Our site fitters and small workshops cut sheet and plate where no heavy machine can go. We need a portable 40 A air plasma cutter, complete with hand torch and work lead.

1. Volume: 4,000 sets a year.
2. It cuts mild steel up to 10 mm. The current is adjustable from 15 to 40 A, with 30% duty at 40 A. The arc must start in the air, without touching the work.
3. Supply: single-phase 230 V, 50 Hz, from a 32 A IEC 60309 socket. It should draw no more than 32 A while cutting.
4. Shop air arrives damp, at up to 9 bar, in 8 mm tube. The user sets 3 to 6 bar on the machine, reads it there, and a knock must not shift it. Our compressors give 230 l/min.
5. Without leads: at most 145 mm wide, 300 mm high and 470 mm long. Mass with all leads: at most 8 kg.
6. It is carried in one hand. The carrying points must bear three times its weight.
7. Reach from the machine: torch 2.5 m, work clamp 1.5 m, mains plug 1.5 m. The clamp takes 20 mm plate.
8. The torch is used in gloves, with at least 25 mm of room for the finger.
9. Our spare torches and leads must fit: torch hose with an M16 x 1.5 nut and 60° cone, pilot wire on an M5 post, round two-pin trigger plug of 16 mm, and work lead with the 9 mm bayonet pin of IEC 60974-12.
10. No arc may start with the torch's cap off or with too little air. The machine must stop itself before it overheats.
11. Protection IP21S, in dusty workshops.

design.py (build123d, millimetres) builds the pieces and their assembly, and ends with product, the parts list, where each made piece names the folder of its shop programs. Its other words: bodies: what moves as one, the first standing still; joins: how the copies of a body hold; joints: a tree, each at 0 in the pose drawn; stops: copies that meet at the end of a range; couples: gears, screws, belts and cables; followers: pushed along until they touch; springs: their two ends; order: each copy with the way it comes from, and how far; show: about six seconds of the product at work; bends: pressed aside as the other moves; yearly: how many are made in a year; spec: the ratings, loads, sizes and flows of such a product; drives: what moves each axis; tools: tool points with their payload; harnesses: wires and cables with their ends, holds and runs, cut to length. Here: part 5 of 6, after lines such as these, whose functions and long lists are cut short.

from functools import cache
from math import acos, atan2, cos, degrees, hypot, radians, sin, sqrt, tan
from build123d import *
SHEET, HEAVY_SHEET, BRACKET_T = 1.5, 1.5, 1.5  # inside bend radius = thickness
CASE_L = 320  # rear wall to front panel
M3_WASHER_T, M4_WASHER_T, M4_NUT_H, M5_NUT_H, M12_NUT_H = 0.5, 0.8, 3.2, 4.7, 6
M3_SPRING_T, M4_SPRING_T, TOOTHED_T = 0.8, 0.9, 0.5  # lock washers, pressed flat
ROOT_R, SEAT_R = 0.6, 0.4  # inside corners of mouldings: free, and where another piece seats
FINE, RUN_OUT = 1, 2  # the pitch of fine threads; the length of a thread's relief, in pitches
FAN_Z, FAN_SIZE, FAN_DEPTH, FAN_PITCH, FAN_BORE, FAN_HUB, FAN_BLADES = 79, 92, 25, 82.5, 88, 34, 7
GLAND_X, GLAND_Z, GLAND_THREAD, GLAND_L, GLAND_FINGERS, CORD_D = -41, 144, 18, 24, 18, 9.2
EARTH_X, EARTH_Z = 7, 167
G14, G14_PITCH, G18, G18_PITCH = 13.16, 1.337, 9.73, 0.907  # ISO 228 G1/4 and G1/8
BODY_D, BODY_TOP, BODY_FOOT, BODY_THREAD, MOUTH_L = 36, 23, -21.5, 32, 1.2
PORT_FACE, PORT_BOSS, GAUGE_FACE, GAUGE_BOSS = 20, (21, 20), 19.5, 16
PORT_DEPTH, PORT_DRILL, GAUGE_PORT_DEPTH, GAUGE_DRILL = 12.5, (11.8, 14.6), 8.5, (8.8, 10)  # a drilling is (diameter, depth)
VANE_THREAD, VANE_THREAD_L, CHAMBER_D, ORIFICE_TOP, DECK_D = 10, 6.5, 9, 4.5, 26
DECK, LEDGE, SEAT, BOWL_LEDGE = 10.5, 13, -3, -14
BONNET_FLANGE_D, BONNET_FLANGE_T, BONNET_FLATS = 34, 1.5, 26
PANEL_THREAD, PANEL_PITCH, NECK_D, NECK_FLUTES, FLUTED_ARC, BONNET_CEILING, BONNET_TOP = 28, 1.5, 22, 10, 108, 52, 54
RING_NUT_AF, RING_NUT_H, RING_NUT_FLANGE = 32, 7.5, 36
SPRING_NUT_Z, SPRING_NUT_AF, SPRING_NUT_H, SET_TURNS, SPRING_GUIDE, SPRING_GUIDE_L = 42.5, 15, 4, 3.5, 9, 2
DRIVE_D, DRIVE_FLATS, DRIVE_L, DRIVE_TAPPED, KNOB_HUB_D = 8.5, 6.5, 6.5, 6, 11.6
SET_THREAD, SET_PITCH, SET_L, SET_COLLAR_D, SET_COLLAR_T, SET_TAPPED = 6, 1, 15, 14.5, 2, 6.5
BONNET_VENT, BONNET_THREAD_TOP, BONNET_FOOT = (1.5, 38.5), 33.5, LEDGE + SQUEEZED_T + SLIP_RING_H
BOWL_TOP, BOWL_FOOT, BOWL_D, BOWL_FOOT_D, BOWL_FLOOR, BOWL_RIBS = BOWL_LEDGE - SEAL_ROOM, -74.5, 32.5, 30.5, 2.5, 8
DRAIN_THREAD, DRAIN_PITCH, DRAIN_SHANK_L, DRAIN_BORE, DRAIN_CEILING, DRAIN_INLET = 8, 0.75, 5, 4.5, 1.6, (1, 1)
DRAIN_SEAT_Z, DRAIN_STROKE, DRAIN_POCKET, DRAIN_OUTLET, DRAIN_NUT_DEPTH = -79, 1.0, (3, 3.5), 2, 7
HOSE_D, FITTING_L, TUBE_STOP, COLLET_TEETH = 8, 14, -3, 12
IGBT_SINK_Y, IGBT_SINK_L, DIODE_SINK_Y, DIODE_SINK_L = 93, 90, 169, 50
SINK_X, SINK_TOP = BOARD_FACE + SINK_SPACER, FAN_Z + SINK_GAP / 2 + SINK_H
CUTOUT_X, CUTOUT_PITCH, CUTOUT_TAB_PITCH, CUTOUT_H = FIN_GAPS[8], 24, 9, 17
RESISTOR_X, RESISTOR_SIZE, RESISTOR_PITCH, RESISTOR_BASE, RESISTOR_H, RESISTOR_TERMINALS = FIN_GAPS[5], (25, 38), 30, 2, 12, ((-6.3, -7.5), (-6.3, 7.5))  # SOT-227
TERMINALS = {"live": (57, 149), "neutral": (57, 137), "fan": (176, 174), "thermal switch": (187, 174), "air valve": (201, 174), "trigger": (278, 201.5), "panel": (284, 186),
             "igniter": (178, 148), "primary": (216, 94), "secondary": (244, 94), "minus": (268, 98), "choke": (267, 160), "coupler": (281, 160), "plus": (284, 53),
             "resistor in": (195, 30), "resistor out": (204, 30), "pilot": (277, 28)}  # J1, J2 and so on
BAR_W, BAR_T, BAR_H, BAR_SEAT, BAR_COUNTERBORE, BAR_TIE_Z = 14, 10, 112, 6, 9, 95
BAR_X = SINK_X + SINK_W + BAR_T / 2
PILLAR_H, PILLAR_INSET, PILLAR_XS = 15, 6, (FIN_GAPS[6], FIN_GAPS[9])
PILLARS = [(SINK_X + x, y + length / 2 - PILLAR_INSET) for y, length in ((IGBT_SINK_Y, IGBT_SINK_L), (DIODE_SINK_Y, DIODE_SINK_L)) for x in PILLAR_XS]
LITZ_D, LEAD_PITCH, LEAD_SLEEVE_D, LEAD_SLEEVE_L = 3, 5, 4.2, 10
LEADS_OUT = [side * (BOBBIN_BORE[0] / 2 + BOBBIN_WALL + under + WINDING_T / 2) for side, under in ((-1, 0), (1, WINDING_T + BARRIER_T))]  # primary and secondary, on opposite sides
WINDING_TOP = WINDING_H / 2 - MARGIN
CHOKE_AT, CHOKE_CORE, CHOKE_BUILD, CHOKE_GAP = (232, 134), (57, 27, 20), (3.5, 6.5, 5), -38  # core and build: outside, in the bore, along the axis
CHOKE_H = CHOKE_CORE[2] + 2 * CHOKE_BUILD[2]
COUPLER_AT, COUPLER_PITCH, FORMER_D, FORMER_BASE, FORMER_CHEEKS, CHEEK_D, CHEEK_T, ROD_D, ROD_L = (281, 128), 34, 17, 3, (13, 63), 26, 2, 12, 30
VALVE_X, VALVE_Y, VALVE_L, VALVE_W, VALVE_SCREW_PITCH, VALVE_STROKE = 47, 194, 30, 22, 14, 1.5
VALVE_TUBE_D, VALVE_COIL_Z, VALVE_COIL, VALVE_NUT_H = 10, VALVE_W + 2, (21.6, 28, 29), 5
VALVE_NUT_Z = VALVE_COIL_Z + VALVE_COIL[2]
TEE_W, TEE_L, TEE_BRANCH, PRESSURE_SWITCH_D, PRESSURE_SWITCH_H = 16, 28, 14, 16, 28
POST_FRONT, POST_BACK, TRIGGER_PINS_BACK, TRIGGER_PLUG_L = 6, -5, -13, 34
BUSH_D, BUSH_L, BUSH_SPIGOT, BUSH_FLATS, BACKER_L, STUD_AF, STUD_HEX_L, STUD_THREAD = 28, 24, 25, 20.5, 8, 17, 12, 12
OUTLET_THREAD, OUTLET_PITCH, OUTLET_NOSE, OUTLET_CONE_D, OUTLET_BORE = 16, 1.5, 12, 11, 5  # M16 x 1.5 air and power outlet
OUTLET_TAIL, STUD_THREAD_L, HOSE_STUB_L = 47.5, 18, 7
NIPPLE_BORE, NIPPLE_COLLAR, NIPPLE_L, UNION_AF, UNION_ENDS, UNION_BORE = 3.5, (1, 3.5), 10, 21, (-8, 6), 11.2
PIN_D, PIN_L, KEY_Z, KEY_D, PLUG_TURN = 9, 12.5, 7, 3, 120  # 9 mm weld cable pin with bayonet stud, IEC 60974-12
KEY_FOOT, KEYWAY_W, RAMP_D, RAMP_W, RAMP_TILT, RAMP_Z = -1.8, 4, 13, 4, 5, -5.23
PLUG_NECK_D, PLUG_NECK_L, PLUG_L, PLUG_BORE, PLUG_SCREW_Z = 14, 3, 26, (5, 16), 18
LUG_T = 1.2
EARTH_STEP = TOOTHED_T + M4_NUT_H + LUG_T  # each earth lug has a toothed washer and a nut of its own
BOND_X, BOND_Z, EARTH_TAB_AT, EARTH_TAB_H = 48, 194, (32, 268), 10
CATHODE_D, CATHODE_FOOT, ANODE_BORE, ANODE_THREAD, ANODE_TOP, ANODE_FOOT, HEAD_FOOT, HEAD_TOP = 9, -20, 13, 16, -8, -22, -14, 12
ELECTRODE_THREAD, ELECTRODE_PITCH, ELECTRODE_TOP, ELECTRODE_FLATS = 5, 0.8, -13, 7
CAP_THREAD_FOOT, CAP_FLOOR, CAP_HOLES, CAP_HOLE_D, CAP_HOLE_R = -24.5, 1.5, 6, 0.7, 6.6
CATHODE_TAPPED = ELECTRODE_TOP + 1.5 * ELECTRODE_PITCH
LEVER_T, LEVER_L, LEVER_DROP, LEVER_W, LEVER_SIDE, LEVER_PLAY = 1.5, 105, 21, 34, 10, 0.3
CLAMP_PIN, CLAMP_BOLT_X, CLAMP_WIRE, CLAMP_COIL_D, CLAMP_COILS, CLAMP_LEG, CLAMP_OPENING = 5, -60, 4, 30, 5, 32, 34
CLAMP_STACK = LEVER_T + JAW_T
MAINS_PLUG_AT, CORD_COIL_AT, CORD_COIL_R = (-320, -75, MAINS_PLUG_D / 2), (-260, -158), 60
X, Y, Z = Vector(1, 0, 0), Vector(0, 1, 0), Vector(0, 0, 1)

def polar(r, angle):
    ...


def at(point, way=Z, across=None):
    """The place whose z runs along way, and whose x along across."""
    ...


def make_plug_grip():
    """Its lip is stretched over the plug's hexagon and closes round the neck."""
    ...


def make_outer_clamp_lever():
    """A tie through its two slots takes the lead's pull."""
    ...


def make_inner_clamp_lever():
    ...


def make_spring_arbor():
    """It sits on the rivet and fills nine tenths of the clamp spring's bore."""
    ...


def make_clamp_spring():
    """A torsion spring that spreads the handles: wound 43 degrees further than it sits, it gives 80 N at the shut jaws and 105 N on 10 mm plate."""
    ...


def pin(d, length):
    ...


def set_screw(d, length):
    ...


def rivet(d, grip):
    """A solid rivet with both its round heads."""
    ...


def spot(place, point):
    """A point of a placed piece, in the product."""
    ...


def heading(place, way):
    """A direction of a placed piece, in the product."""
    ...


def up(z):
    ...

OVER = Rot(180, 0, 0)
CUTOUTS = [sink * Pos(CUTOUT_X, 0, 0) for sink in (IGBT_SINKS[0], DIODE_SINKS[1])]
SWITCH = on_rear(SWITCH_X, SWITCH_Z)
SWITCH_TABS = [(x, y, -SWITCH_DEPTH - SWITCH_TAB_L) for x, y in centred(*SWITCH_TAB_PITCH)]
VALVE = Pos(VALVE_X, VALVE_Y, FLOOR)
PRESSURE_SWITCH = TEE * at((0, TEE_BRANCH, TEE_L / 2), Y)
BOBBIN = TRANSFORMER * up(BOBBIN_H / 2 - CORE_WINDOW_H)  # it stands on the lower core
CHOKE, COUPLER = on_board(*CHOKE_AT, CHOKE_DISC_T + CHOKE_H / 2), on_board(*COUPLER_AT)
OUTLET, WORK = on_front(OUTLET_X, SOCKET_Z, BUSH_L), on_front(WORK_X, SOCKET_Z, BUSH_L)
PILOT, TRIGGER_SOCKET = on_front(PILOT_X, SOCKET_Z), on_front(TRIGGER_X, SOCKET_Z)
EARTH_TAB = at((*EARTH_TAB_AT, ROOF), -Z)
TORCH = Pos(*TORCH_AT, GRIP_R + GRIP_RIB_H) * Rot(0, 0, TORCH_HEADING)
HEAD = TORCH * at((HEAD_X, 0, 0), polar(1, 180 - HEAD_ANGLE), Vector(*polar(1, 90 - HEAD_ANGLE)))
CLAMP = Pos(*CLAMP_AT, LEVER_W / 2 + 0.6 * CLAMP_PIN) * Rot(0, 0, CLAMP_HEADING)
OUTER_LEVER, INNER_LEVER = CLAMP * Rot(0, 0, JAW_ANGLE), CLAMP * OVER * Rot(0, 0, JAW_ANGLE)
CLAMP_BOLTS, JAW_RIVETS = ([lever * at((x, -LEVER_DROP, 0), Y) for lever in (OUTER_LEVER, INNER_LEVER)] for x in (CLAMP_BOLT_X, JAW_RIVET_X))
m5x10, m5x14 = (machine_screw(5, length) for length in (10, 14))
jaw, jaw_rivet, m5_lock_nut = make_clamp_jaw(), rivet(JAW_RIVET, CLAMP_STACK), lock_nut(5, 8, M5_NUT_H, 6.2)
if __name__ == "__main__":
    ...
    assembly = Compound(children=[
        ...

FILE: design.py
        WORK * at((KEY_FOOT, 0, -KEY_Z), X) * pin(KEY_D + 0.03, 8),  # Bayonet stud-1
        WORK * at((0, STUD_AF / 2, PLUG_SCREW_Z), Y) * set_screw(5, 8),  # Plug screw-1
        WORK * make_plug_grip(),  # Plug grip-1
        OUTER_LEVER * make_outer_clamp_lever(),  # Outer clamp lever-1
        INNER_LEVER * make_inner_clamp_lever(),  # Inner clamp lever-1
        CLAMP * make_clamp_spring(),  # Clamp spring-1
        CLAMP * make_spring_arbor(),  # Spring arbor-1
        CLAMP * up(LEVER_W / 2) * rivet(CLAMP_PIN, LEVER_W),  # Clamp rivet-1
        *[lever * jaw for lever in (OUTER_LEVER, INNER_LEVER)],  # Clamp jaw
        *[place * OVER * jaw_rivet for place in JAW_RIVETS],  # Jaw rivet
        *[place * OVER * m5x14 for place in CLAMP_BOLTS],  # Clamp screw
        *[place * up(CLAMP_STACK + lugs * LUG_T) * m5_lock_nut for place, lugs in zip(CLAMP_BOLTS, (2, 1))],  # Clamp nut
    ])


# ======== Product
def made(name, material, finish, **more):
    return {name: {"folder": name.lower().replace(" ", "_"), "material": material, "finish": finish, **more}}


def bought(name, what, finish=None, material=None, grams=None, **more):
    given = {"finish": finish, "material": material, "grams": grams}
    return {name: {"bought": what, **{key: value for key, value in given.items() if value}, **more}}


def thread(male, d, pitch, start, end):
    """Between two heights on the piece's axis, or two points."""
    start, end = ([0, 0, p] if isinstance(p, (int, float)) else list(p) for p in (start, end))
    return {"male": male, "d": d, "pitch": pitch, "from": start, "to": end}


def copies(name, first, last=None):
    """Copies 1 to first, or first to last."""
    return [f"{name}-{k}" for k in (range(first, last + 1) if last else range(1, first + 1))]


def put(names, way=None, travel=30, **more):
    """A step of the order; a bare name is the piece's only copy."""
    names = [names] if isinstance(names, str) else names
    step = {"put": [n if n[0] == "@" or n[-1].isdigit() else f"{n}-1" for n in names], **more}
    return step if way is None else {**step, "from": list(way), "travel": travel}


def group(name, *steps):
    return {"group": name, "steps": list(steps)}


def joint(name, kind, moves, place, axis, span=None, on="frame", **more):
    return {"name": name, "type": kind, "on": on, "moves": moves, "at": spot(place, (0, 0, 0)), "axis": list(axis), **({"range": span} if span else {}), **more}


def locked(name, first, last, *way, **more):
    """The steps that put these copies of a screw or nut, each on its lock washer."""
    return [put(copies(piece, first, last), *way, **more) for piece in (f"{name.split()[0]} washer", name)]


def sink_group(name, sink, way, devices, first, *more):
    """A heat sink with two devices on their pads."""
    return group(name, put(sink), put(copies("Thermal pad", first, first + 1), way), put(devices, way), *locked("Device screw", first, first + 1, way), *more)


PAINT, BLACK, WHITE, RUBBER, BLACKENED, NICKEL = "#0c0c0d paint", "#141414 plastic", "#ecebe6 plastic", "black rubber", "blackened steel", "nickel"
FERRITE, LAMINATE, ENAMELLED = "#2c2c2e plastic", "#cfcb9a plastic", "copper"
FAN_UNIT = "axial fan 92 x 92 x 25 with brushless motor 24 V 6 W, 4200 rpm, ball bearings, ribbed frame"
SWITCH_UNIT = "two-pole rocker switch 250 V 35 A, snap-in 28 x 22"
GAUGE_UNIT = "panel pressure gauge 40 mm, 0 to 10 bar, G1/8 at the back with thread sealant"
VALVE_UNIT = "solenoid valve 2/2 normally closed, G1/4, 3 mm seat, 24 V 5 W, 10 bar"
FITTING_UNIT = "push-in fitting 8 mm, G1/4 male with thread sealant"
POT_UNIT = "potentiometer 10k linear, 9 mm, 6 mm flatted shaft"
MICROSWITCH_UNIT = "sealed microswitch 250 V 3 A with leads"
TOOTHED_WASHER = ("toothed lock washer DIN 6798 A 4.3", "zinc steel", "spring steel")
M3_SPRING_WASHER, M4_SPRING_WASHER = ((f"split lock washer DIN 127 B {d}", "zinc steel", "spring steel") for d in (3, 4))
GUARD_RINGS = [f"Guard ring {letter}" for letter in "ABCDEF"]
STUD_TAIL = thread(True, STUD_THREAD, FINE, -OUTLET_TAIL, STUD_THREAD_L - OUTLET_TAIL)
NOZZLE_WAY, CLAMP_SIDES = heading(HEAD, -Z), [heading(place, Z) for place in CLAMP_BOLTS]

pieces = {
    **made("Chassis", "aluminium 5052-H32", PAINT),
    **made("Cover", "aluminium 5052-H32", PAINT),
    **made("Roof stiffener", "aluminium 5052-H32", PAINT),
    **made("Front panel", "aluminium 5052-H32", PAINT),
    **made("Regulator bracket", "steel DC01", PAINT),
    **made("Handle", "PA6-GF30", BLACK),
    **made("Foot", "rubber NBR", RUBBER),
    **{name: entry for ring_name in GUARD_RINGS for name, entry in made(ring_name, "mild steel S235", "chrome").items()},
    **made("Guard carrier", "mild steel S235", "chrome"),
    **bought("Cover screw", "ISO7380 M4x6", BLACKENED),
    **bought("Hood screw", "ISO7380 M4x10", BLACKENED),
    **bought("Hood nut", "flange nut DIN 6923 M4", BLACKENED, "steel", 1, threads=[thread(False, 4, 0.7, 0, 4.6)]),
    **bought("Bracket washer", *TOOTHED_WASHER),
    **bought("Bracket screw", "ISO7045 M4x6", BLACKENED),
    **bought("Floor screw", "ISO7045 M4x6", BLACKENED),
    **bought("Bar foot screw", "ISO7045 M4x10"),
    **bought("Cover nut", "CLINCH M4"),
    **bought("Bracket nut", "CLINCH M4", BLACKENED),
    **bought("Panel nut", "CLINCH M4"),
    **bought("Strap nut", "CLINCH M4"),
    **bought("Foot nut", "CLINCH M4"),
    **bought("Handle nut", "CLINCH M5"),
    **bought("Handle screw", "ISO7045 M5x10", BLACKENED),
    **bought("Foot spacer", "steel spacer 6 x 4.2 x 4", "zinc steel", "steel"),
    **bought("Foot washer", "ISO7089 M4"),
    **bought("Foot screw", "ISO7045 M4x10"),
    **bought("Fan frame", FAN_UNIT, BLACK, "PBT-GF30", 80),
    **bought("Fan rotor", FAN_UNIT, BLACK, "PBT-GF30", 40),
    **bought("Fan screw", "TAPPING 5.5x19", BLACKENED),
    **bought("Mains switch", SWITCH_UNIT, BLACK, "PA6", 14),
    **bought("Mains rocker", SWITCH_UNIT, "#dedbdc plastic", "PC", 3),
    **bought("Cord gland", "nylon cable gland M18 x 1.5 for 5 to 10 mm", BLACK, "PA6", 8, threads=[thread(True, GLAND_THREAD, 1.5, 0, -9)]),
    **bought("Gland nut", "nylon locknut M18 x 1.5", BLACK, "PA6", 2, threads=[thread(False, GLAND_THREAD, 1.5, 0, 5)]),
    **bought("Mains plug", "mains plug IEC 60309, 2P+E 6h, 250 V 32 A, with a gland for 8 to 18 mm", "#1f56b0 plastic", "PA6", 170),
    **bought("Hose grommet", "rubber grommet 8 mm for a 12 mm hole", RUBBER, "rubber", 1),
    **bought("Earth stud", "STUD M4x16", BLACKENED),
    **bought("Earth washer", *TOOTHED_WASHER),
    **bought("Earth nut", "ISO4032 M4"),
    **bought("Earth tab", "angled tab 6.3 x 0.8 with a 3.4 mm hole", NICKEL, "steel DC01"),
    **bought("Tab stud", "STUD M3x8", BLACKENED),
    **bought("Tab nut", "ISO10511 M3"),

    **made("Regulator body", "aluminium A380", "#1d1d1c paint", threads=[
        thread(False, BODY_THREAD, FINE, BODY_TOP - BONNET_FLANGE_T, LEDGE), thread(False, BODY_THREAD, FINE, BODY_FOOT + MOUTH_L, BOWL_LEDGE),
        thread(False, VANE_THREAD, FINE, BOWL_LEDGE, BOWL_LEDGE + VANE_THREAD_L),
        *[thread(False, G14, G14_PITCH, (0, s * PORT_FACE, 0), (0, s * (PORT_FACE - PORT_DEPTH), 0)) for s in (-1, 1)],
        thread(False, G18, G18_PITCH, (GAUGE_FACE, 0, 0), (GAUGE_FACE - GAUGE_PORT_DEPTH, 0, 0))]),
    **made("Bonnet", "PA6-GF30", BLACK, threads=[
        thread(True, BODY_THREAD, FINE, BONNET_FOOT, BODY_TOP - BONNET_FLANGE_T - FINE), thread(True, PANEL_THREAD, PANEL_PITCH, BODY_TOP + SEAT_R, BONNET_THREAD_TOP)]),
    **made("Ring nut", "acetal (POM)", "#d42a1e plastic", threads=[thread(False, PANEL_THREAD, PANEL_PITCH, 0, RING_NUT_H)]),
    **made("Pressure knob", "acetal (POM)", BLACK),
    **bought("Knob friction ring", "ORING 20x1.5", RUBBER, "rubber NBR"),
    **bought("Knob screw", "ISO7380 M4x5", BLACKENED),
    **bought("Stop washer", "ISO7089 M3"),
    **bought("Stop screw", "ISO7045 M3x6"),
    **made("Adjusting screw", "free-cutting steel 11SMnPb30", "zinc steel", threads=[
        thread(True, SET_THREAD, SET_PITCH, -SET_COLLAR_T - RUN_OUT * SET_PITCH, -SET_L), thread(False, 4, 0.7, DRIVE_L, DRIVE_L - DRIVE_TAPPED),
        thread(False, 3, 0.5, -SET_L, SET_TAPPED - SET_L)]),
    **made("Spring nut", "brass C360", "brass", threads=[thread(False, SET_THREAD, SET_PITCH, -SPRING_GUIDE_L, SPRING_NUT_H)]),
    **made("Main spring", "spring steel", BLACKENED),
    **made("Diaphragm plate", "brass C360", "brass"),
    **made("Diaphragm", "rubber NBR", RUBBER),
    **made("Slip ring", "acetal (POM)", WHITE),
    **made("Relief seat", "brass C360", "brass"),
    **made("Valve stem", "brass C360", "brass"),
    **made("Poppet seal", "rubber NBR", RUBBER),
    **made("Poppet spring", "stainless steel 304", "stainless steel"),
    **made("Swirl vane", "acetal (POM)", WHITE, threads=[thread(True, VANE_THREAD, FINE, BOWL_LEDGE, BOWL_LEDGE + 5)]),
    **bought("Filter element", "porous sintered polyethylene filter element 25 um, 18.5 x 13 x 13.5", WHITE, "HDPE", 1),
    **made("Baffle", "acetal (POM)", WHITE),
    **made("Baffle seal", "rubber NBR", RUBBER),
    **bought("Baffle screw", "TAPPING 2.9x19", "stainless steel"),
    **made("Bowl", "PC", "clear", threads=[thread(True, BODY_THREAD, FINE, BODY_FOOT + SEAT_R, BOWL_TOP)]),
    **bought("Bowl seal", "ORING 29x1.5", RUBBER, "rubber NBR"),
    **made("Drain head", "brass C360", NICKEL),
    **bought("Drain seal", "ORING 8x1.5", RUBBER, "rubber NBR"),
    **made("Drain nozzle", "brass C360", NICKEL, threads=[thread(True, DRAIN_THREAD, DRAIN_PITCH, 0, -DRAIN_SHANK_L)]),
    **made("Drain nut", "brass C360", NICKEL, threads=[thread(False, DRAIN_THREAD, DRAIN_PITCH, 0, -DRAIN_NUT_DEPTH)]),
    **made("Drain pin", "PTFE", WHITE),
    **made("Drain spring", "stainless steel 304", "stainless steel"),
    **bought("Air fitting", FITTING_UNIT, NICKEL, "brass", 14, threads=[thread(True, G14, G14_PITCH, 0, -7)]),
    **bought("Release ring", FITTING_UNIT, BLACK, "acetal (POM)", 0.5),
    **bought("Gauge case", GAUGE_UNIT, BLACK, "ABS", 30),
    **bought("Gauge stem", GAUGE_UNIT, NICKEL, "brass", 12, threads=[thread(True, G18, G18_PITCH, 0, -7)]),
    **bought("Gauge dial", GAUGE_UNIT, "white paint", "aluminium", 1.5),
    **bought("Gauge needle", GAUGE_UNIT, "black paint", "aluminium", 0.1),
    **bought("Gauge window", GAUGE_UNIT, "clear", "PC", 2),
    **bought("Solenoid valve", VALVE_UNIT, "aluminium", "aluminium", 50, threads=[
        thread(True, VALVE_TUBE_D, FINE, VALVE_NUT_Z + VALVE_NUT_H + 1, VALVE_NUT_Z - 2),
        *[thread(False, G14, G14_PITCH, (0, s * VALVE_L / 2, VALVE_W / 2), (0, s * (VALVE_L / 2 - 9), VALVE_W / 2)) for s in (-1, 1)],
        *[thread(False, 4, 0.7, (s * VALVE_SCREW_PITCH / 2, 0, 0), (s * VALVE_SCREW_PITCH / 2, 0, 9)) for s in (-1, 1)]]),
    **bought("Solenoid coil", VALVE_UNIT, BLACK, "PBT-GF30", 66),
    **bought("Solenoid nut", VALVE_UNIT, "zinc steel", "steel", 4, threads=[thread(False, VALVE_TUBE_D, FINE, 0, VALVE_NUT_H)]),
    **bought("Solenoid plunger", VALVE_UNIT, "stainless steel", "stainless steel 430", 8),
    **bought("Air tee", "street tee G1/4 male and female with a G1/8 branch, with thread sealant", NICKEL, "brass", 42, threads=[
        thread(True, G14, G14_PITCH, 0, -7), thread(False, G14, G14_PITCH, TEE_L, TEE_L - 9), thread(False, G18, G18_PITCH, (0, TEE_BRANCH, TEE_L / 2), (0, TEE_BRANCH - 8, TEE_L / 2))]),
    **bought("Pressure switch", "air pressure switch with leads, closes at 3 bar and opens at 2.5, 10 bar, 48 V 0.5 A, G1/8 with thread sealant", BLACK, "PBT-GF30", 25,
             threads=[thread(True, G18, G18_PITCH, 0, -7)]),

    **made("Main board", "FR4", "#14702f plastic"),
    **made("Igniter board", "FR4", "#14702f plastic"),
    **made("Panel board", "FR4", "#14702f plastic"),
    **made("Insulating sheet", "PC V0", BLACK),
    **made("IGBT sink", "aluminium 6063-T6", "aluminium"),
    **made("Diode sink", "aluminium 6063-T6", "aluminium"),
    **made("Sink bar", "G10 laminate", LAMINATE),
    **made("Transformer core", "ceramic ferrite MnZn", FERRITE),
    **made("Bobbin", "PBT-GF30 V0", BLACK),
    **made("Primary winding", "copper winding", ENAMELLED),
    **made("Winding barrier", "insulation winding", "#d9b520 plastic"),
    **made("Secondary winding", "copper winding", ENAMELLED),
    **made("Winding wrap", "insulation winding", "#d9b520 plastic"),
    **made("Transformer cushion", "foam", RUBBER),
    **made("Transformer strap", "galvanised steel DX51D", "zinc steel"),
    **made("Choke core", "powder core iron", FERRITE),
    **made("Choke winding", "copper winding", ENAMELLED),
    **made("Choke disc", "G10 laminate", LAMINATE),
    **made("Coupling former", "PBT-GF30 V0", BLACK),
    **made("Coupling rod", "ceramic ferrite NiZn", FERRITE),
    **made("Coupling winding", "copper winding", ENAMELLED),
    **made("Igniter winding", "copper winding", ENAMELLED),
    **bought("Winding sleeve", "silicone-coated glass sleeving 3 x 0.6, 7 kV", "#ecebe6 rubber", "silicone", 0.1),
    **bought("Board standoff", "STANDOFF M4x10"),
    **bought("Board washer", *M4_SPRING_WASHER),
    **bought("Board screw", "ISO7045 M4x10"),
    **bought("Sink spacer", "nylon spacer 8 x 4.3 x 3", WHITE, "PA6", 0.1),
    **bought("Sink washer", *M4_SPRING_WASHER),
    **bought("Sink screw", "ISO7045 M4x12"),
    **bought("Bar washer", *M4_SPRING_WASHER),
    **bought("Bar screw", "ISO7045 M4x16"),
    **bought("IGBT", "IGBT 650 V 60 A with diode, TO-247", BLACK, "epoxy moulding compound", 6),
    **bought("Output diode", "fast diode 1200 V 60 A, TO-247", BLACK, "epoxy moulding compound", 6),
    **bought("Bridge rectifier", "bridge rectifier 1000 V 35 A, GBJ", BLACK, "epoxy moulding compound", 7),

    **bought("Thermal pad", "alumina insulating pad TO-247, 25 x 20 x 0.6", WHITE, "ceramic Al2O3", 1.1),  # thermal paste on both faces
    **bought("Device washer", *M3_SPRING_WASHER),
    **bought("Device screw", "ISO7045 M3x12"),
    **bought("Thermal switch", "bimetal thermal cut-out 85 C, normally closed, 250 V 10 A", BLACK, "bakelite", 5),
    **bought("Thermal switch screw", "ISO7045 M3x6"),
    **bought("Bus capacitor", "electrolytic capacitor 1000 uF 400 V 105 C, 6.8 A of ripple at 55 C, snap-in 40 x 55", "#15172b plastic", "aluminium", 98),
    **bought("Relay", "power relay T90, 40 A, coil 24 V", BLACK, "PBT-GF30", 28),
    **bought("Pilot relay", "DC power relay with blow-out magnet, breaks 20 A at 400 V DC, coil 24 V", BLACK, "PBT-GF30", 30),
    **bought("Choke screw", "ISO7045 M4x45", "stainless steel"),
    **bought("Choke spacer", "steatite spacer 8 x 4.3 x 30", WHITE, "ceramic steatite", 3),
    **bought("Choke nut", "ISO10511 M4"),
    **bought("Former screw", "ISO7045 M3x10"),
    **bought("Former nut", "ISO10511 M3"),
    **bought("Pillar", "nylon pillar M3 x 15, male and female", WHITE, "PA6", 0.5, threads=[thread(True, 3, 0.5, 0, -6), thread(False, 3, 0.5, PILLAR_H, PILLAR_H - 7)]),
    **bought("Igniter screw", "ISO7045 M3x6"),
    **bought("Ignition transformer", "potted high-leakage ignition transformer 320 V to 4 kV, 40 kHz", BLACK, "cast epoxy", 40),
    **bought("Spark gap", "spark gap 0.6 mm with tungsten tips, 3 kV", "zinc steel", "ceramic steatite", 14),
    **bought("Pilot resistor", "thick-film power resistor 1 ohm 300 W at 85 C, SOT-227, 4 kV to its base", BLACK, "epoxy moulding compound", 30, threads=[
        thread(False, 4, 0.7, (x, y, RESISTOR_H), (x, y, RESISTOR_H - 6)) for x, y in RESISTOR_TERMINALS]),
    **bought("Resistor washer", *M4_SPRING_WASHER),
    **bought("Resistor screw", "ISO7045 M4x10"),
    **bought("Terminal washer", *M4_SPRING_WASHER),
    **bought("Terminal screw", "ISO7045 M4x6"),

    **made("Socket bush", "bakelite", BLACK),
    **made("Socket backer", "bakelite", BLACK),
    **made("Torch outlet", "brass C360", "brass", threads=[
        thread(True, OUTLET_THREAD, OUTLET_PITCH, OUTLET_NOSE, RUN_OUT * OUTLET_PITCH), STUD_TAIL,
        thread(True, G18, G18_PITCH, -OUTLET_TAIL - HOSE_STUB_L, -OUTLET_TAIL - RUN_OUT * G18_PITCH)]),
    **made("Work socket", "brass C360", "brass", threads=[STUD_TAIL]),
    **made("Current knob", "ABS", BLACK),
    **made("Dial bush", "brass C360", "brass"),
    **bought("Dial screw", "ISO4026 M3x5", BLACKENED),
    **bought("Socket nut", "ISO4035 M12x1", "brass"),
    **bought("Outlet fitting", "push-in fitting 8 mm, G1/8 female with seal", NICKEL, "brass", 16, threads=[thread(False, G18, G18_PITCH, 0, 8)]),
    **bought("Trigger socket", "round panel socket 16 mm, 2 pins, 5 A", NICKEL, "zinc", 9, threads=[thread(True, 16, 1, 0, -9), thread(True, 16, 1, 1.5, 7)]),
    **bought("Trigger socket nut", "panel nut M16 x 1", NICKEL, "brass", 2, threads=[thread(False, 16, 1, 0, 3)]),
    **bought("Trigger plug", "round cable plug 16 mm, 2 pins, 5 A", NICKEL, "zinc", 15, threads=[thread(False, 16, 1, 2, 7)]),
    **bought("Pilot post", "insulated binding post M5, 30 A", "#b5221a plastic", "brass", 8, threads=[thread(True, 5, 0.8, -2, -18), thread(True, 5, 0.8, 6, 17)]),
    **bought("Pilot post washer", "insulating washer of a binding post M5", "#b5221a plastic", "bakelite", 1),
    **bought("Pilot post cap", "insulated thumb nut M5", "#b5221a plastic", "bakelite", 3, threads=[thread(False, 5, 0.8, 0, 11)]),
    **bought("Pilot post nut", "ISO4032 M5", "brass"),
    **bought("Panel standoff", "STANDOFF M3x12", BLACKENED),
    **bought("Panel board screw", "ISO7045 M3x6"),
    **bought("Potentiometer", POT_UNIT, "#2f7d55 plastic", "PBT-GF30", 4),
    **bought("Potentiometer shaft", POT_UNIT, "aluminium", "aluminium", 2),
    **bought("Power lamp", "green 5 mm LED on a 7 mm spacer, 20 mA", "#27b34a plastic", "cast epoxy", 0.4),
    **bought("Overheat lamp", "yellow 5 mm LED on a 7 mm spacer, 20 mA", "#e8c020 plastic", "cast epoxy", 0.4),
    **bought("Low air lamp", "red 5 mm LED on a 7 mm spacer, 20 mA", "#d42a1e plastic", "cast epoxy", 0.4),

    **made("Lead nipple", "brass C360", "brass"),
    **bought("Tube sleeve", "glass-braided silicone sleeve 6 x 1, 20 kV, 250 C", "#b5452f rubber", "silicone", 1.3),
    **made("Torch nipple", "brass C360", "brass"),
    **made("Hose ferrule", "brass C260", "brass"),
    **bought("Nipple sleeve", "heat-shrink tube 18/6 with adhesive lining, 20 kV/mm", RUBBER, "PE", 1.5),
    **made("Union nut", "brass C360", "brass", threads=[thread(False, OUTLET_THREAD, OUTLET_PITCH, UNION_ENDS[0], NIPPLE_COLLAR[0])]),
    **made("Union grip", "PA6-GF30 V0", BLACK),
    **made("Union boot", "rubber EPDM", RUBBER),
    **made("Lower torch shell", "PA6-GF30 V0", BLACK),
    **made("Upper torch shell", "PA6-GF30 V0", BLACK),
    **made("Torch boot", "rubber EPDM", RUBBER),
    **made("Trigger", "PA6-GF30 V0", "#d42a1e plastic"),
    **made("Trigger spring", "stainless steel 304", "stainless steel"),
    **made("Torch head", "bakelite", BLACK),
    **made("Cathode", "brass C360", "brass", threads=[thread(False, ELECTRODE_THREAD, ELECTRODE_PITCH, CATHODE_FOOT, CATHODE_TAPPED)]),
    **made("Gas tube", "copper", "copper"),
    **made("Anode sleeve", "brass C360", "brass", threads=[thread(True, ANODE_THREAD, FINE, 0, HEAD_FOOT - ANODE_FOOT)]),
    **made("Pilot conductor", "copper", "copper"),
    **made("Sense conductor", "copper", "copper"),
    **made("Contact ring", "brass C260", NICKEL),
    **bought("Contact socket", "socket 2.5 x 11 for a 2 mm spring contact, with solder cup", "brass", "brass", 0.2),
    **bought("Cap contact", "spring-loaded contact pin 2 mm, stroke 1.5, 1 N, 2 A, gold plated", "brass", "brass", 0.2),
    **made("Electrode", "copper", "copper", threads=[thread(True, ELECTRODE_THREAD, ELECTRODE_PITCH, ELECTRODE_TOP, CATHODE_FOOT + RUN_OUT * ELECTRODE_PITCH)]),
    **made("Swirl ring", "polyimide", "#7a4a22 plastic"),
    **made("Nozzle", "copper", "copper"),
    **made("Retaining cap", "brass C360", "brass", threads=[thread(False, ANODE_THREAD, FINE, HEAD_FOOT - 0.5, CAP_THREAD_FOOT)]),
    **made("Shield cup", "ceramic Al2O3", "#e9dfd6 plastic"),
    **bought("Shell screw", "TAPPING 2.2x8", BLACKENED),
    **bought("Microswitch", MICROSWITCH_UNIT, BLACK, "PBT-GF30", 2),
    **bought("Microswitch plunger", MICROSWITCH_UNIT, "#d42a1e plastic", "acetal (POM)", 0.1),
    **bought("Hafnium insert", "hafnium slug 2.03 x 2.5", "steel", "hafnium"),

    **made("Work plug", "brass C360", "brass"),
    **made("Plug grip", "rubber EPDM", RUBBER),
    **made("Outer clamp lever", "steel DC01", "zinc steel"),
    **made("Inner clamp lever", "steel DC01", "zinc steel"),
    **made("Clamp jaw", "copper", "copper"),
    **made("Clamp spring", "spring steel", BLACKENED),
    **made("Spring arbor", "aluminium 6061-T6", "aluminium"),
    **bought("Bayonet stud", "hardened oversize dowel pin 3.03 x 8", "steel", "steel"),
    **bought("Plug screw", "ISO4026 M5x8"),
    **bought("Clamp rivet", "RIVET 5x34"),
    **bought("Jaw rivet", "RIVET 4x3"),
    **bought("Clamp screw", "ISO7045 M5x14"),
    **bought("Clamp nut", "ISO7040 M5"),
}

joins = [
    *[[f"{name}-1", carrier_copy, "weld"] for name in GUARD_RINGS for carrier_copy in copies("Guard carrier", 2)],  # resistance welds at the crossings
    *[[name, "Chassis-1", "press"] for name in [*copies("Board standoff", 4), "Earth stud-1", *copies("Foot nut", 4), *copies("Cover nut", 4), *copies("Cover nut", 6, 9), "Cover nut-11"]],
    *[[name, "Front panel-1", "press"] for name in ["Board standoff-5", "Earth stud-2", *copies("Panel standoff", 2), *copies("Panel nut", 2), "Cover nut-5", "Cover nut-10", "Cover nut-12"]],
    *[[name, "Regulator bracket-1", "press"] for name in copies("Bracket nut", 2)],
    *[[name, "Transformer strap-1", "press"] for name in copies("Strap nut", 2)],
    *[[f"Handle nut-{k}", f"Roof stiffener-{k}", "press"] for k in (1, 2)],
    *[[name, "Cover-1", "weld"] for name in copies("Roof stiffener", 2)],  # four spot welds each
    ["Tab stud-1", "Cover-1", "press"],
    ["Mains switch-1", "Chassis-1", "snap"],
    ["Gauge case-1", "Cover-1", "snap"],
    ["Relief seat-1", "Diaphragm plate-1", "press"],
    ["Poppet seal-1", "Valve stem-1", "glue"],
    ["Drain head-1", "Drain nozzle-1", "press"],
    *[[name, "Adjusting screw-1", "glue"] for name in ("Knob screw-1", "Stop screw-1")],  # thread locker
    ["Current knob-1", "Dial bush-1", "overmould"],
    *[[name, "Main board-1", "solder"] for name in [*copies("IGBT", 4), *copies("Output diode", 4), *copies("Bridge rectifier", 2), *copies("Bus capacitor", 3), "Relay-1", "Pilot relay-1"]],
    *[[name, "Main board-1", "glue"] for name in copies("Bus capacitor", 3)],  # a bead of neutral-curing silicone round each can's foot, before the conformal coat
    *[[name, "Igniter board-1", "solder"] for name in ("Ignition transformer-1", "Spark gap-1")],
    *[[name, "Panel board-1", "solder"] for name in ("Potentiometer-1", "Power lamp-1", "Overheat lamp-1", "Low air lamp-1")],
    ["Insulating sheet-1", "Cover-1", "glue"],  # double-sided tape
    ["Primary winding-1", "Bobbin-1", "glue"],  # varnish, on all the coils
    ["Winding barrier-1", "Primary winding-1", "glue"],
    ["Secondary winding-1", "Winding barrier-1", "glue"],
    ["Winding wrap-1", "Secondary winding-1", "glue"],
    *[[f"Winding sleeve-{k}", f"{name} winding-1", "glue"] for k, name in enumerate(("Primary", "Primary", "Secondary", "Secondary"), 1)],
    ["Bobbin-1", "Transformer core-1", "glue"],
    ["Transformer core-2", "Transformer core-1", "glue"],
    *[[f"Transformer cushion-{k}", f"Transformer core-{k}", "glue"] for k in (1, 2)],  # self-adhesive on both faces
    ["Transformer cushion-2", "Transformer strap-1", "glue"],
    *[["Choke winding-1", name, "glue"] for name in ("Choke core-1", "Choke disc-1")],
    *[[name, "Coupling former-1", "glue"] for name in ("Coupling winding-1", "Igniter winding-1", "Coupling rod-1")],
    ["Coupling rod-2", "Coupling rod-1", "glue"],
    ["Gas tube-1", "Cathode-1", "solder"],  # silver braze by torch
    ["Pilot conductor-1", "Anode sleeve-1", "solder"],  # silver braze by torch
    *[[f"Sense conductor-{k}", f"Contact socket-{k}", "solder"] for k in (1, 2)],
    *[[f"Cap contact-{k}", f"Contact socket-{k}", "press"] for k in (1, 2)],
    ["Tube sleeve-1", "Gas tube-1", "glue"],  # silicone sealant
    ["Torch nipple-1", "Gas tube-1", "solder"],
    ["Hose ferrule-1", "Lead nipple-1", "crimp"],
    ["Hose ferrule-2", "Torch nipple-1", "crimp"],
    ["Nipple sleeve-1", "Hose ferrule-2", "glue"],  # its hot-melt lining
    *[["Torch head-1", name, "overmould"] for name in ["Cathode-1", "Gas tube-1", "Tube sleeve-1", "Anode sleeve-1", "Pilot conductor-1",
                                                      *copies("Sense conductor", 2), *copies("Contact socket", 2)]],
    ["Hafnium insert-1", "Electrode-1", "press"],
    *[["Shield cup-1", name, "glue"] for name in ("Retaining cap-1", "Contact ring-1")],  # ceramic cement
    ["Union grip-1", "Union nut-1", "overmould"],
    ["Union boot-1", "Hose ferrule-1", "press"],
    ["Bayonet stud-1", "Work plug-1", "press"],
    ["Plug grip-1", "Work plug-1", "press"],
]

order = [
    put("Chassis"),
    put(copies("Cover nut", 4), X),  # all the clinch parts are pressed in before the powder coat
    put(copies("Cover nut", 6, 9), -X),
    put("Cover nut-11", -Z),
    put(copies("Foot nut", 4), Z),
    put(copies("Board standoff", 4), -X),
    put("Earth stud-1", -Y),
    *locked("Earth nut", 1, 1, Y),
    put(copies("Foot", 4), -Z),
    put(copies("Foot spacer", 4), -Z),
    put(copies("Foot washer", 4), -Z),
    put(copies("Foot screw", 4), -Z),
    put(["Mains switch", "Mains rocker"], -Y, 40),
    put("Cord gland", -Y),
    put("Gland nut", Y),
    put("Hose grommet", -Y),
    put("Mains plug", Z),
    *locked("Earth nut", 2, 2, Y),
    put(["Fan frame", "Fan rotor"], Y),
    group("fan guard", put(copies("Guard carrier", 2)), put(GUARD_RINGS, Y)),
    put("@fan guard", -Y),
    put(copies("Fan screw", 4), -Y),
    group("bracket", put("Regulator bracket"), put(copies("Bracket nut", 2), -Y, 60)),
    put("@bracket", -Y),
    *locked("Bracket screw", 1, 2, Y),

    group("poppet", put("Valve stem"), put("Poppet seal", Z)),
    group("diaphragm", put("Relief seat"), put("Diaphragm", Z), put("Diaphragm plate", Z)),
    group("bonnet", put("Adjusting screw"), put("Spring nut", -Z), put("Stop washer", -Z), put("Stop screw", -Z), put("Bonnet", Z, 50)),
    group("drain", put("Drain nozzle"), put("Drain spring", Z), put("Drain pin", Z), put("Drain head", Z)),
    group("bowl", put("Bowl"), put("Drain seal", Z, 70), put("@drain", Z, 90), put("Drain nut", -Z)),
    group("regulator", put("Regulator body"), put("@poppet", -Z, 40), put("Poppet spring", -Z), put("Swirl vane", -Z), put("Filter element", -Z), put("Baffle", -Z),
          put("Baffle seal", -Z), put("Baffle screw", -Z), put("Bowl seal", -Z, 40), put("@bowl", -Z, 40), put("@diaphragm", Z), put("Slip ring", Z), put("Main spring", Z),
          put("@bonnet", Z, 40), put(["Air fitting-1", "Release ring-1"], -Y), put(["Air fitting-2", "Release ring-2"], Y)),
    put("@regulator", path=[[0, 0, -40], [0, -60, 0]]),
    put("Ring nut", Z, 40),
    put("Knob friction ring", Z),
    put("Pressure knob", Z),
    put("Knob screw", Z),

    sink_group("upper IGBT sink", "IGBT sink-1", Z, copies("IGBT", 2), 1, put("Bridge rectifier-1", Z), *locked("Device screw", 9, 9, Z),
               put("Thermal switch-1", Z), put(copies("Thermal switch screw", 2), Z)),
    sink_group("lower IGBT sink", "IGBT sink-2", -Z, copies("IGBT", 3, 4), 3, put("Bridge rectifier-2", -Z), *locked("Device screw", 10, 10, -Z)),
    sink_group("upper diode sink", "Diode sink-1", Z, copies("Output diode", 2), 5),
    sink_group("lower diode sink", "Diode sink-2", -Z, copies("Output diode", 3, 4), 7, put("Pilot resistor", -Z), *locked("Resistor screw", 1, 2, -Z),
               put("Thermal switch-2", -Z), put(copies("Thermal switch screw", 3, 4), -Z)),
    group("choke", put("Choke core"), put("Choke winding", in_place="wound")),
    group("coupling coil", put("Coupling former"), put("Coupling rod-1", X, 70), put("Coupling rod-2", X, 40),
          put("Igniter winding", in_place="wound"), put("Coupling winding", in_place="wound")),
    group("inverter", put("Main board"), put([*copies("Bus capacitor", 3), "Relay", "Pilot relay"], X), put(copies("Sink spacer", 8), X),
          *[put(f"@{level} {kind} sink", X) for kind in ("IGBT", "diode") for level in ("upper", "lower")], *locked("Sink screw", 1, 8, -X),
          put(copies("Sink bar", 2), X), *locked("Bar screw", 1, 4, X), *locked("Terminal screw", 1, 2, -Z),
          put("Choke screw", -X, 50), put("Choke disc-1", X, 50), put(["@choke", "Choke spacer"], X, 50), put("Choke disc-2", X), put("Choke nut", X),
          put("@coupling coil", X), put(copies("Former screw", 2), -X), put(copies("Former nut", 2), X, 70), put(copies("Pillar", 4), Z, 20)),

    group("panel board", put("Panel board"), put(["Potentiometer", "Potentiometer shaft"], Y), put(["Power lamp", "Overheat lamp", "Low air lamp"], Y)),
    group("current knob", put("Dial bush"), put("Current knob", Y)),
    group("front", put("Front panel"), put("Cover nut-5", X), put("Cover nut-10", -X), put("Cover nut-12", -Z), put(copies("Panel nut", 2), Z),
          put("Board standoff-5", -X), put([*copies("Panel standoff", 2), "Earth stud-2"], Y), *locked("Earth nut", 4, 4, -Y),
          put(copies("Socket bush", 2), Y), put(["Torch outlet", "Work socket"], Y, 50), put(copies("Socket backer", 2), -Y, 40), put(["Socket nut-1", "Socket nut-3"], -Y),
          put("Trigger socket", Y), put("Trigger socket nut", -Y), put("Pilot post", Y), put("Pilot post washer", -Y), put("Pilot post nut-1", -Y), put("Pilot post nut-2", -Y),
          put("@panel board", -Y, 35), put(copies("Panel board screw", 2), -Y), put("@current knob", Y), put("Dial screw", -Z, 15)),
    put("@front", Y, 50),
    put(copies("Floor screw", 2), -Z),
    group("strap", put("Transformer strap"), put(copies("Strap nut", 2), Z, 80)),
    group("transformer", put("Bobbin"), put("Primary winding", in_place="wound"), put(copies("Winding sleeve", 2), Z), put("Winding barrier", in_place="wound"),
          put("Secondary winding", in_place="wound"), put(copies("Winding sleeve", 3, 4), Z), put("Winding wrap", in_place="wound"),
          put("Transformer core-1", -Z), put("Transformer core-2", Z), put("Transformer cushion-1", -Z), put("Transformer cushion-2", Z), put("@strap", Z, 80)),
    put("@transformer", Z, 220),
    put(copies("Floor screw", 3, 4), -Z),
    put("@inverter", path=[[1.5, 0, 0], [0, 0, 220]]),
    *locked("Board screw", 1, 2, X, 130),
    *locked("Board screw", 3, 3, path=[[20, 0, 0], [0, 0, -2], [80, 0, 0], [0, 0, 2], [30, 0, 0]]),
    *locked("Board screw", 4, 5, X, 130),
    put(copies("Bar foot screw", 2), -Z),
    group("air valve", put(["Solenoid valve", "Solenoid coil", "Solenoid nut", "Solenoid plunger"]), put("Air tee", -Y), put("Pressure switch", Z),
          put(["Air fitting-3", "Release ring-3"], -Y), put(["Air fitting-4", "Release ring-4"], Y)),
    put("@air valve", Z, 220),
    put(copies("Floor screw", 5, 6), -Z),
    put("Socket nut-2", path=[[0, -18, 0], [50, 0, 0]]),
    put("Socket nut-4", path=[[0, -8, 0], [30, 0, 0], [0, 0, 24], [90, 0, 0]]),
    put("Outlet fitting", path=[[0, -10, 0], [50, 0, 0]]),
    group("igniter", put("Igniter board"), put(["Ignition transformer", "Spark gap"], Z)),
    put("@igniter", path=[[0, 0, 4], [80, 0, 0]]),
    put(copies("Igniter screw", 4), Z, 15),
    *locked("Earth nut", 3, 3, Y),
    *locked("Earth nut", 5, 5, -Y, 18),
    *locked("Earth nut", 6, 6, -Y, 18),

    *[group(f"{side} stiffener", put(f"Roof stiffener-{k}"), put(f"Handle nut-{k}", -Z)) for k, side in enumerate(("rear", "front"), 1)],
    group("cover", put("Cover"), put("@rear stiffener", -Z, 220), put("@front stiffener", -Z, 220), put("Tab stud", Z), put("Earth tab", -Z, 220), put("Tab nut", -Z, 220),
          put("Insulating sheet", path=[[5, 0, 0], [0, 0, -220]]), put("Handle", Z), put(copies("Handle screw", 2), Z)),
    put("@cover", Z, 240),
    put(copies("Cover screw", 5), -X),
    put([*copies("Cover screw", 6, 10), "Hood screw"], X),
    put("Hood nut", path=[[-12, 0, 0], [0, -40, 0]]),
    put(copies("Cover screw", 11, 12), Z),
    put(["Gauge case", "Gauge stem", "Gauge dial", "Gauge needle", "Gauge window"], X, 50),

    group("cathode", put("Cathode"), put("Gas tube", heading(TORCH, -X)), put("Tube sleeve", heading(TORCH, -X), 55)),
    *[group(f"{side} contact", put(f"Contact socket-{k}"), put(f"Sense conductor-{k}", heading(HEAD, Z))) for k, side in enumerate(("first", "second"), 1)],
    group("anode", put("Anode sleeve"), put("Pilot conductor", heading(HEAD, -X))),
    group("electrode", put("Electrode"), put("Hafnium insert", NOZZLE_WAY)),
    group("cap", put("Retaining cap"), put("Shield cup", NOZZLE_WAY), put("Contact ring", heading(HEAD, Z))),
    group("torch head", put("@cathode"), put("@anode", NOZZLE_WAY), put("@first contact", heading(HEAD, -Y)), put("@second contact", heading(HEAD, Y)), put("Torch head", heading(HEAD, Z)),
          *[put(name, NOZZLE_WAY) for name in (copies("Cap contact", 2), "@electrode", "Swirl ring", "Nozzle", "@cap")],
          *[put(name, heading(TORCH, -X), 35) for name in ("Torch nipple", "Hose ferrule-2", "Nipple sleeve")]),
    put("Lead nipple", Y),
    put("Hose ferrule-1", Y),
    group("union", put("Union nut"), put("Union grip", Y)),
    put("@union", Y, 65),  # nut and boot are slid along the hose before its far end is crimped
    put("Union boot", Y, 40),
    put("Trigger plug", Y),
    put("Lower torch shell", Z),
    put("@torch head", Z),
    put("Torch boot", Z),
    put(["Microswitch", "Microswitch plunger"], Z),
    put("Trigger", Z),
    put("Trigger spring", Z),
    put("Upper torch shell", Z),
    put(copies("Shell screw", 3), Z),
    put("Pilot post cap", Y),
    group("clamp spring", put("Clamp spring"), put("Spring arbor", Z)),
    *[group(f"{side.lower()} jaw", put(f"{side} clamp lever"), put(f"Clamp jaw-{k}", way), put(f"Jaw rivet-{k}", -Vector(way)))
      for k, (side, way) in enumerate(zip(("Outer", "Inner"), CLAMP_SIDES), 1)],
    group("work clamp", put("@outer jaw"), put("@clamp spring", CLAMP_SIDES[0]), put("@inner jaw", heading(CLAMP, Y), 40), put("Clamp rivet", Z, 45),
          *[put(f"Clamp screw-{k}", -Vector(way)) for k, way in enumerate(CLAMP_SIDES, 1)], *[put(f"Clamp nut-{k}", way, 15) for k, way in enumerate(CLAMP_SIDES, 1)]),
    put("@work clamp", Z),
    group("work plug", put("Work plug"), put("Bayonet stud", heading(WORK, X)), put("Plug screw", heading(WORK, Y)), put("Plug grip", Y, 40)),
    put("@work plug", Y, turn={"at": spot(WORK, (0, 0, 0)), "axis": list(Y), "angle": PLUG_TURN}),
]


def end(on, by, point, out, **more):
    return {"on": on if on[-1].isdigit() else f"{on}-1", "by": by, "at": list(point), "out": list(out), **more}


def board_end(name, **more):
    """A connector, tab or pad of the main board."""
    return {"board": "Main board-1", "ref": f"J{list(TERMINALS).index(name) + 1}", **more}


def end_at(on, by, place, point, out=Z, **more):
    """An end that is given in the coordinates of a placed piece."""
    return end(on, by, spot(place, point), heading(place, out), **more)


def harness(name, after, first, second, way, wires=(), cables=(), holds=None, **run):
    """One run from end "a" to end "b"; wires are (net, size, effective amps over the duty cycle) in the order of the pins, or None for an empty one."""
    return {"name": name, "after": after, "ends": {"a": first, "b": second}, "holds": holds or {}, "runs": [{"via": ["a", *way, "b"], **run}],
            "wires": [[wire[0], f"a.{k}", f"b.{k}", *wire[1:]] for k, wire in enumerate(wires, 1) if wire], "cables": [{"from": "a", "to": "b", **cable} for cable in cables]}


def coil(middle, r, start, turns, pitch, each=16):
    """Points of a lead that lies coiled on the floor, from the top down, so many to each turn; negative turns run clockwise."""
    steps = round(each * abs(turns))
    return [spot(Pos(*middle), (*polar(r, start + 360 * turns * k / steps), pitch * (0.5 + (steps - k) / each))) for k in range(steps + 1)]


def spiral(middle, inner, outer, turns, d, each=16):
    """Points of a lead, d across, that lies in loose turns on the floor, from the inner one out."""
    steps = each * turns
    return [spot(Pos(*middle), (*polar(inner + (outer - inner) * k / steps, 360 * k / each), d / 2)) for k in range(steps + 1)]


# Supplies
#   230 V 50 Hz, 30 A while cutting and 35 A on a stiff supply: 32 A plug, cord, two-pole switch, 40 A fuse on the main board; earth wires to chassis, front panel and cover
#     at the rated duty of 30% that is up to 19 A effective, and 22 A in the arc's wires; they are sized for 19 and 30
#   325 V DC link: inrush resistor and relay, two bridge rectifiers, 3 x 1000 uF with up to 6.3 A of ripple each over that duty, all on the main board
#   24 V 0.9 A: a supply module on the DC link, for fan, valve and relays; from it 15 V for the gates, 5 V for the controller and a floating 15 V for the trigger
#   arc, 15 to 40 A at 86 to 96 V, 315 V without load: full bridge, transformer, output diodes; minus through choke and coupling coil to the torch outlet, plus to the work socket
#   pilot arc, 15 A for 2 s: plus through the pilot relay, 1 ohm on the lower diode sink and a current sensor to the pilot post and the nozzle
#   ignition: the secondary feeds the igniter board through a relay; its spark gap discharges into the igniter winding
#   air, 3 to 6 bar, up to 216 l/min: filter-regulator, Inlet hose, tee, solenoid valve, Outlet hose, torch outlet, the hose of the Torch lead, gas tube, cathode, swirl ring, nozzle
# Loads and inputs, each by the harness of its name: Fan 24 V 0.25 A; Air valve 24 V 0.2 A; Thermal switch, Trigger and Panel to the controller
# The pressure switch and the pilot resistor's cut-out run with the Air valve; the cap's two contacts lie in series with the trigger's switch
PANEL_NETS = {"+5V": "red", "SET": "white", "NO_AIR": "orange", "HOT": "yellow", "GND": "black"}
MAINS_AMPS = 19
AIR_HOSE = {"kind": "PU hose 8x5", "d": HOSE_D}
LUG_FACE, EARTH_FACE = -SHEET - BACKER_L - M12_NUT_H, SHEET + TOOTHED_T + M4_NUT_H
harnesses = [
    {"name": "Mains cord", "after": "Mains plug-1",
     "ends": {"plug": end("Mains plug", "mould", MAINS_PLUG_AT, -Y),
              "jacket": {"by": "strip", "at": [GLAND_X, 16, GLAND_Z], "along": list(Y)},
              "live": end_at("Mains switch", "spade 6.3", SWITCH, SWITCH_TABS[0], -Z),
              "neutral": end_at("Mains switch", "spade 6.3", SWITCH, SWITCH_TABS[3], -Z),
              "earth": end("Earth stud-1", "ring M4", (EARTH_X, EARTH_FACE, EARTH_Z), -X, row=list(Y))},
     "holds": {"gland": {"by": "Cord gland-1", "at": [GLAND_X, -14, GLAND_Z], "along": list(Y)}},
     "runs": [["plug", 1770, *coil(CORD_COIL_AT, CORD_COIL_R, 180, 3.25, 10), [-185, -214, 5], [-138, -195, 12], [-108, -158, 47], [-76, -106, 101], [-50, -55, 134],
               "gland", 30, "jacket"],
              {"via": ["jacket", 115, [-30, 36, 152], [-21, 54, 175], [-28, 60, 198], "live"], "cover": "white sleeve"},
              {"via": ["jacket", 140, [-26, 38, 148], [-16, 60, 175], [-28, 68, 206], "neutral"], "cover": "white sleeve"},
              ["jacket", 150, [-28, 38, 144], [-2, 46, 156], [-8, 38, 188], [-28, 16, 180], "earth"]],
     "cables": [{"kind": "3x2.5 PVC mains flex H05V2V2-F", "d": CORD_D, "from": "plug", "to": "jacket",
                 "cores": [["L", "1", "1", "brown", MAINS_AMPS], ["N", "2", "2", "blue", MAINS_AMPS], ["PE", "3", "3", "green-yellow", 0]]}],
     "wires": [["L", "jacket.1", "live.1", "2.5 mm2 brown", MAINS_AMPS], ["N", "jacket.2", "neutral.1", "2.5 mm2 blue", MAINS_AMPS], ["PE", "jacket.3", "earth.1", "2.5 mm2 green-yellow"]]},
    harness("Switched live", "@igniter", end_at("Mains switch", "spade 6.3", SWITCH, SWITCH_TABS[1], -Z), board_end("live", by="spade 6.3"),
            [98, [-12, 56, 198], [-6, 62, 168]], [("L_SW", "4 mm2 brown", MAINS_AMPS)]),
    harness("Switched neutral", "@igniter", end_at("Mains switch", "spade 6.3", SWITCH, SWITCH_TABS[2], -Z), board_end("neutral", by="spade 6.3"),
            [132, [-10, 62, 210], [-2, 68, 165]], [("N_SW", "4 mm2 blue", MAINS_AMPS)]),
    harness("Panel bond", "@igniter", end("Earth stud-1", "ring M4", (EARTH_X, EARTH_FACE + EARTH_STEP, EARTH_Z), X, row=list(Y)),
            end("Earth stud-2", "ring M4", (BOND_X, CASE_L - EARTH_FACE, BOND_Z), Z, row=list(-Y)),
            [347, [40, 16, 172], [52, 50, 212], [52, 290, 218]], [("PE", "2.5 mm2 green-yellow", 0)], dressed=True),
    harness("Cover bond", "Earth nut-5", end("Earth stud-2", "ring M4", (BOND_X, CASE_L - EARTH_FACE - EARTH_STEP, BOND_Z), -Z, row=list(-Y)),
            end_at("Earth tab", "spade 6.3", EARTH_TAB, (0, 0, EARTH_TAB_H)), [150, [48, 300, 150], [46, 275, 143], [38, 255, 170]], [("PE", "2.5 mm2 green-yellow", 0)]),
    harness("Fan", "Outlet fitting-1", end("Fan frame", "lead", (-12, FAN_DEPTH - 1.5, FAN_Z + FAN_SIZE / 2), Z), board_end("fan"),
            [120, [-10, 45, 136], [-8, 95, 130], "mount", 96, [-14, 152, 130], [-24, 162, 150]], [("+24V", "AWG24 red", 0.25), ("GND", "AWG24 black", 0.25)],
            holds={"mount": {"by": "glue", "on": "IGBT sink-1", "at": [-10, PILLARS[0][1], SINK_TOP + 1.6], "along": list(Y)}}),
    harness("Thermal switch", "@igniter", end_at("Thermal switch-1", "spade 4.8", CUTOUTS[0], (0, 0, CUTOUT_H), row=list(X), pitch=CUTOUT_TAB_PITCH),
            board_end("thermal switch", keyed="white housing"), [145, [12, 110, 174], [2, 165, 184]], [("HOT", "AWG22 silicone white", 0.01), ("COOL", "AWG22 silicone white", 0.01)]),
    {"name": "Air valve", "after": "Outlet fitting-1",
     "ends": {"board": board_end("air valve"),
              "coil": end_at("Solenoid coil", "lead", VALVE, (0, VALVE_COIL[1] / 2, VALVE_COIL_Z + 20), Y),
              "pressure": end_at("Pressure switch", "lead", PRESSURE_SWITCH, (0, 0, PRESSURE_SWITCH_H)),
              "cut-out": end_at("Thermal switch-2", "solder", CUTOUTS[1], (0, 0, CUTOUT_H - 2), -Y, row=list(X), pitch=CUTOUT_TAB_PITCH, after="Thermal switch screw-4")},
     "holds": {"mount": {"by": "glue", "on": "Diode sink-1", "at": [10, DIODE_SINK_Y + 5, SINK_TOP + 2.8], "along": list(X)},
               "tie": {"tie": "Sink bar-2", "at": [BAR_X + BAR_T / 2 + 3, DIODE_SINK_Y, BAR_TIE_Z], "along": list(-Z)}},
     "runs": [["board", 95, [-20, 198, 166], [-22, 188, 142], [-12, 178, 130], "mount", 65, [36, 171, 126], "tie"], ["tie", 33, "pressure"],
              ["tie", 85, [44, 194, 80], [47, 218, 72], "coil"], ["tie", 115, [33, 183, 64], [32.5, 192, 36], [26, 194, 24], "cut-out"]],
     "wires": [["+24V", "board.1", "coil.1", "AWG22 red", 0.2], ["VALVE", "board.2", "coil.2", "AWG22 white", 0.2],
               ["NO_AIR", "board.3", "pressure.1", "AWG22 orange", 0.01], ["GND", "board.4", "pressure.2", "AWG22 black", 0.01],
               ["GND", "board.5", "cut-out.1", "AWG22 silicone black", 0.01], ["COOL", "board.6", "cut-out.2", "AWG22 silicone yellow", 0.01]]},
    harness("Trigger", "@igniter", end_at("Trigger socket", "solder", TRIGGER_SOCKET, (0, 0, TRIGGER_PINS_BACK), -Z, row=list(X), pitch=6), board_end("trigger", keyed="red housing"),
            [128, [-6, 295, 50], [0, 310, 95], "mount", 135, [2, 298, 155], [5, 275, 192]], [("TRIG_A", "AWG22 red", 0.02), ("TRIG_B", "AWG22 black", 0.02)],
            holds={"mount": {"by": "tape", "on": "Front panel-1", "at": [0, CASE_L - SHEET - 2, 125], "along": list(Z)}}, cover="twisted"),
    harness("Panel", "@igniter", {"board": "Panel board-1", "ref": "J1"}, board_end("panel"),
            [40], [(net, f"AWG26 {colour}", 0.02) for net, colour in PANEL_NETS.items()]),
    harness("Igniter feed", "@igniter", board_end("igniter"), {"board": "Igniter board-1", "ref": "J1"},
            [120, [-20, 178, 165], [5, 168, 178], [30, 146, 176]], [("IGNITER", "AWG20 600 V red", 0.5), None, ("SEC_B", "AWG20 600 V black", 0.5)]),
    harness("Ignition", "@igniter", {"board": "Igniter board-1", "ref": "J2"},
            end_at("Igniter winding", "lead", COUPLER, (*polar(FORMER_D / 2 + 3, 125), 8), polar(1, 125), row=list(X), pitch=5),
            [145, [18, 222, 166], [-22, 254, 172]], [("HF_A", "1 mm2 silicone white", 1), ("HF_B", "1 mm2 silicone white", 1)]),
    harness("Primary", "@igniter", end_at("Primary winding", "lead", BOBBIN, (LEADS_OUT[0], 0, WINDING_TOP + LEAD_SLEEVE_L), row=list(Y), pitch=LEAD_PITCH), board_end("primary"),
            [45], [("PRI_A", "4 mm2 silicone white", 22), ("PRI_B", "4 mm2 silicone white", 22)]),
    harness("Secondary", "@igniter", end_at("Secondary winding", "lead", BOBBIN, (LEADS_OUT[1], 0, WINDING_TOP + LEAD_SLEEVE_L), row=list(Y), pitch=LEAD_PITCH), board_end("secondary"),
            [76, [0, 240, 92]], [("SEC_A", "4 mm2 silicone white", 22), ("SEC_B", "4 mm2 silicone white", 22)]),
    harness("Choke start", "Former nut-2", board_end("minus"), end_at("Choke winding", "lead", CHOKE, (*polar(26, CHOKE_GAP - 20), CHOKE_H / 2)),
            [115, [-22, 268, 98], [4, 259, 104]], [("OUT-", "6 mm2 silicone white", 30)]),
    harness("Choke finish", "Former nut-2", end_at("Choke winding", "lead", CHOKE, (*polar(26, CHOKE_GAP + 20), CHOKE_H / 2)), board_end("choke"),
            [85], [("CHOKED", "6 mm2 silicone white", 30)]),
    harness("Coupler start", "Former nut-2", board_end("coupler"), end_at("Coupling winding", "lead", COUPLER, (0, FORMER_D / 2 + 3.5, FORMER_CHEEKS[0] + 6), Y),
            [31], [("CHOKED", "6 mm2 silicone white", 30)]),
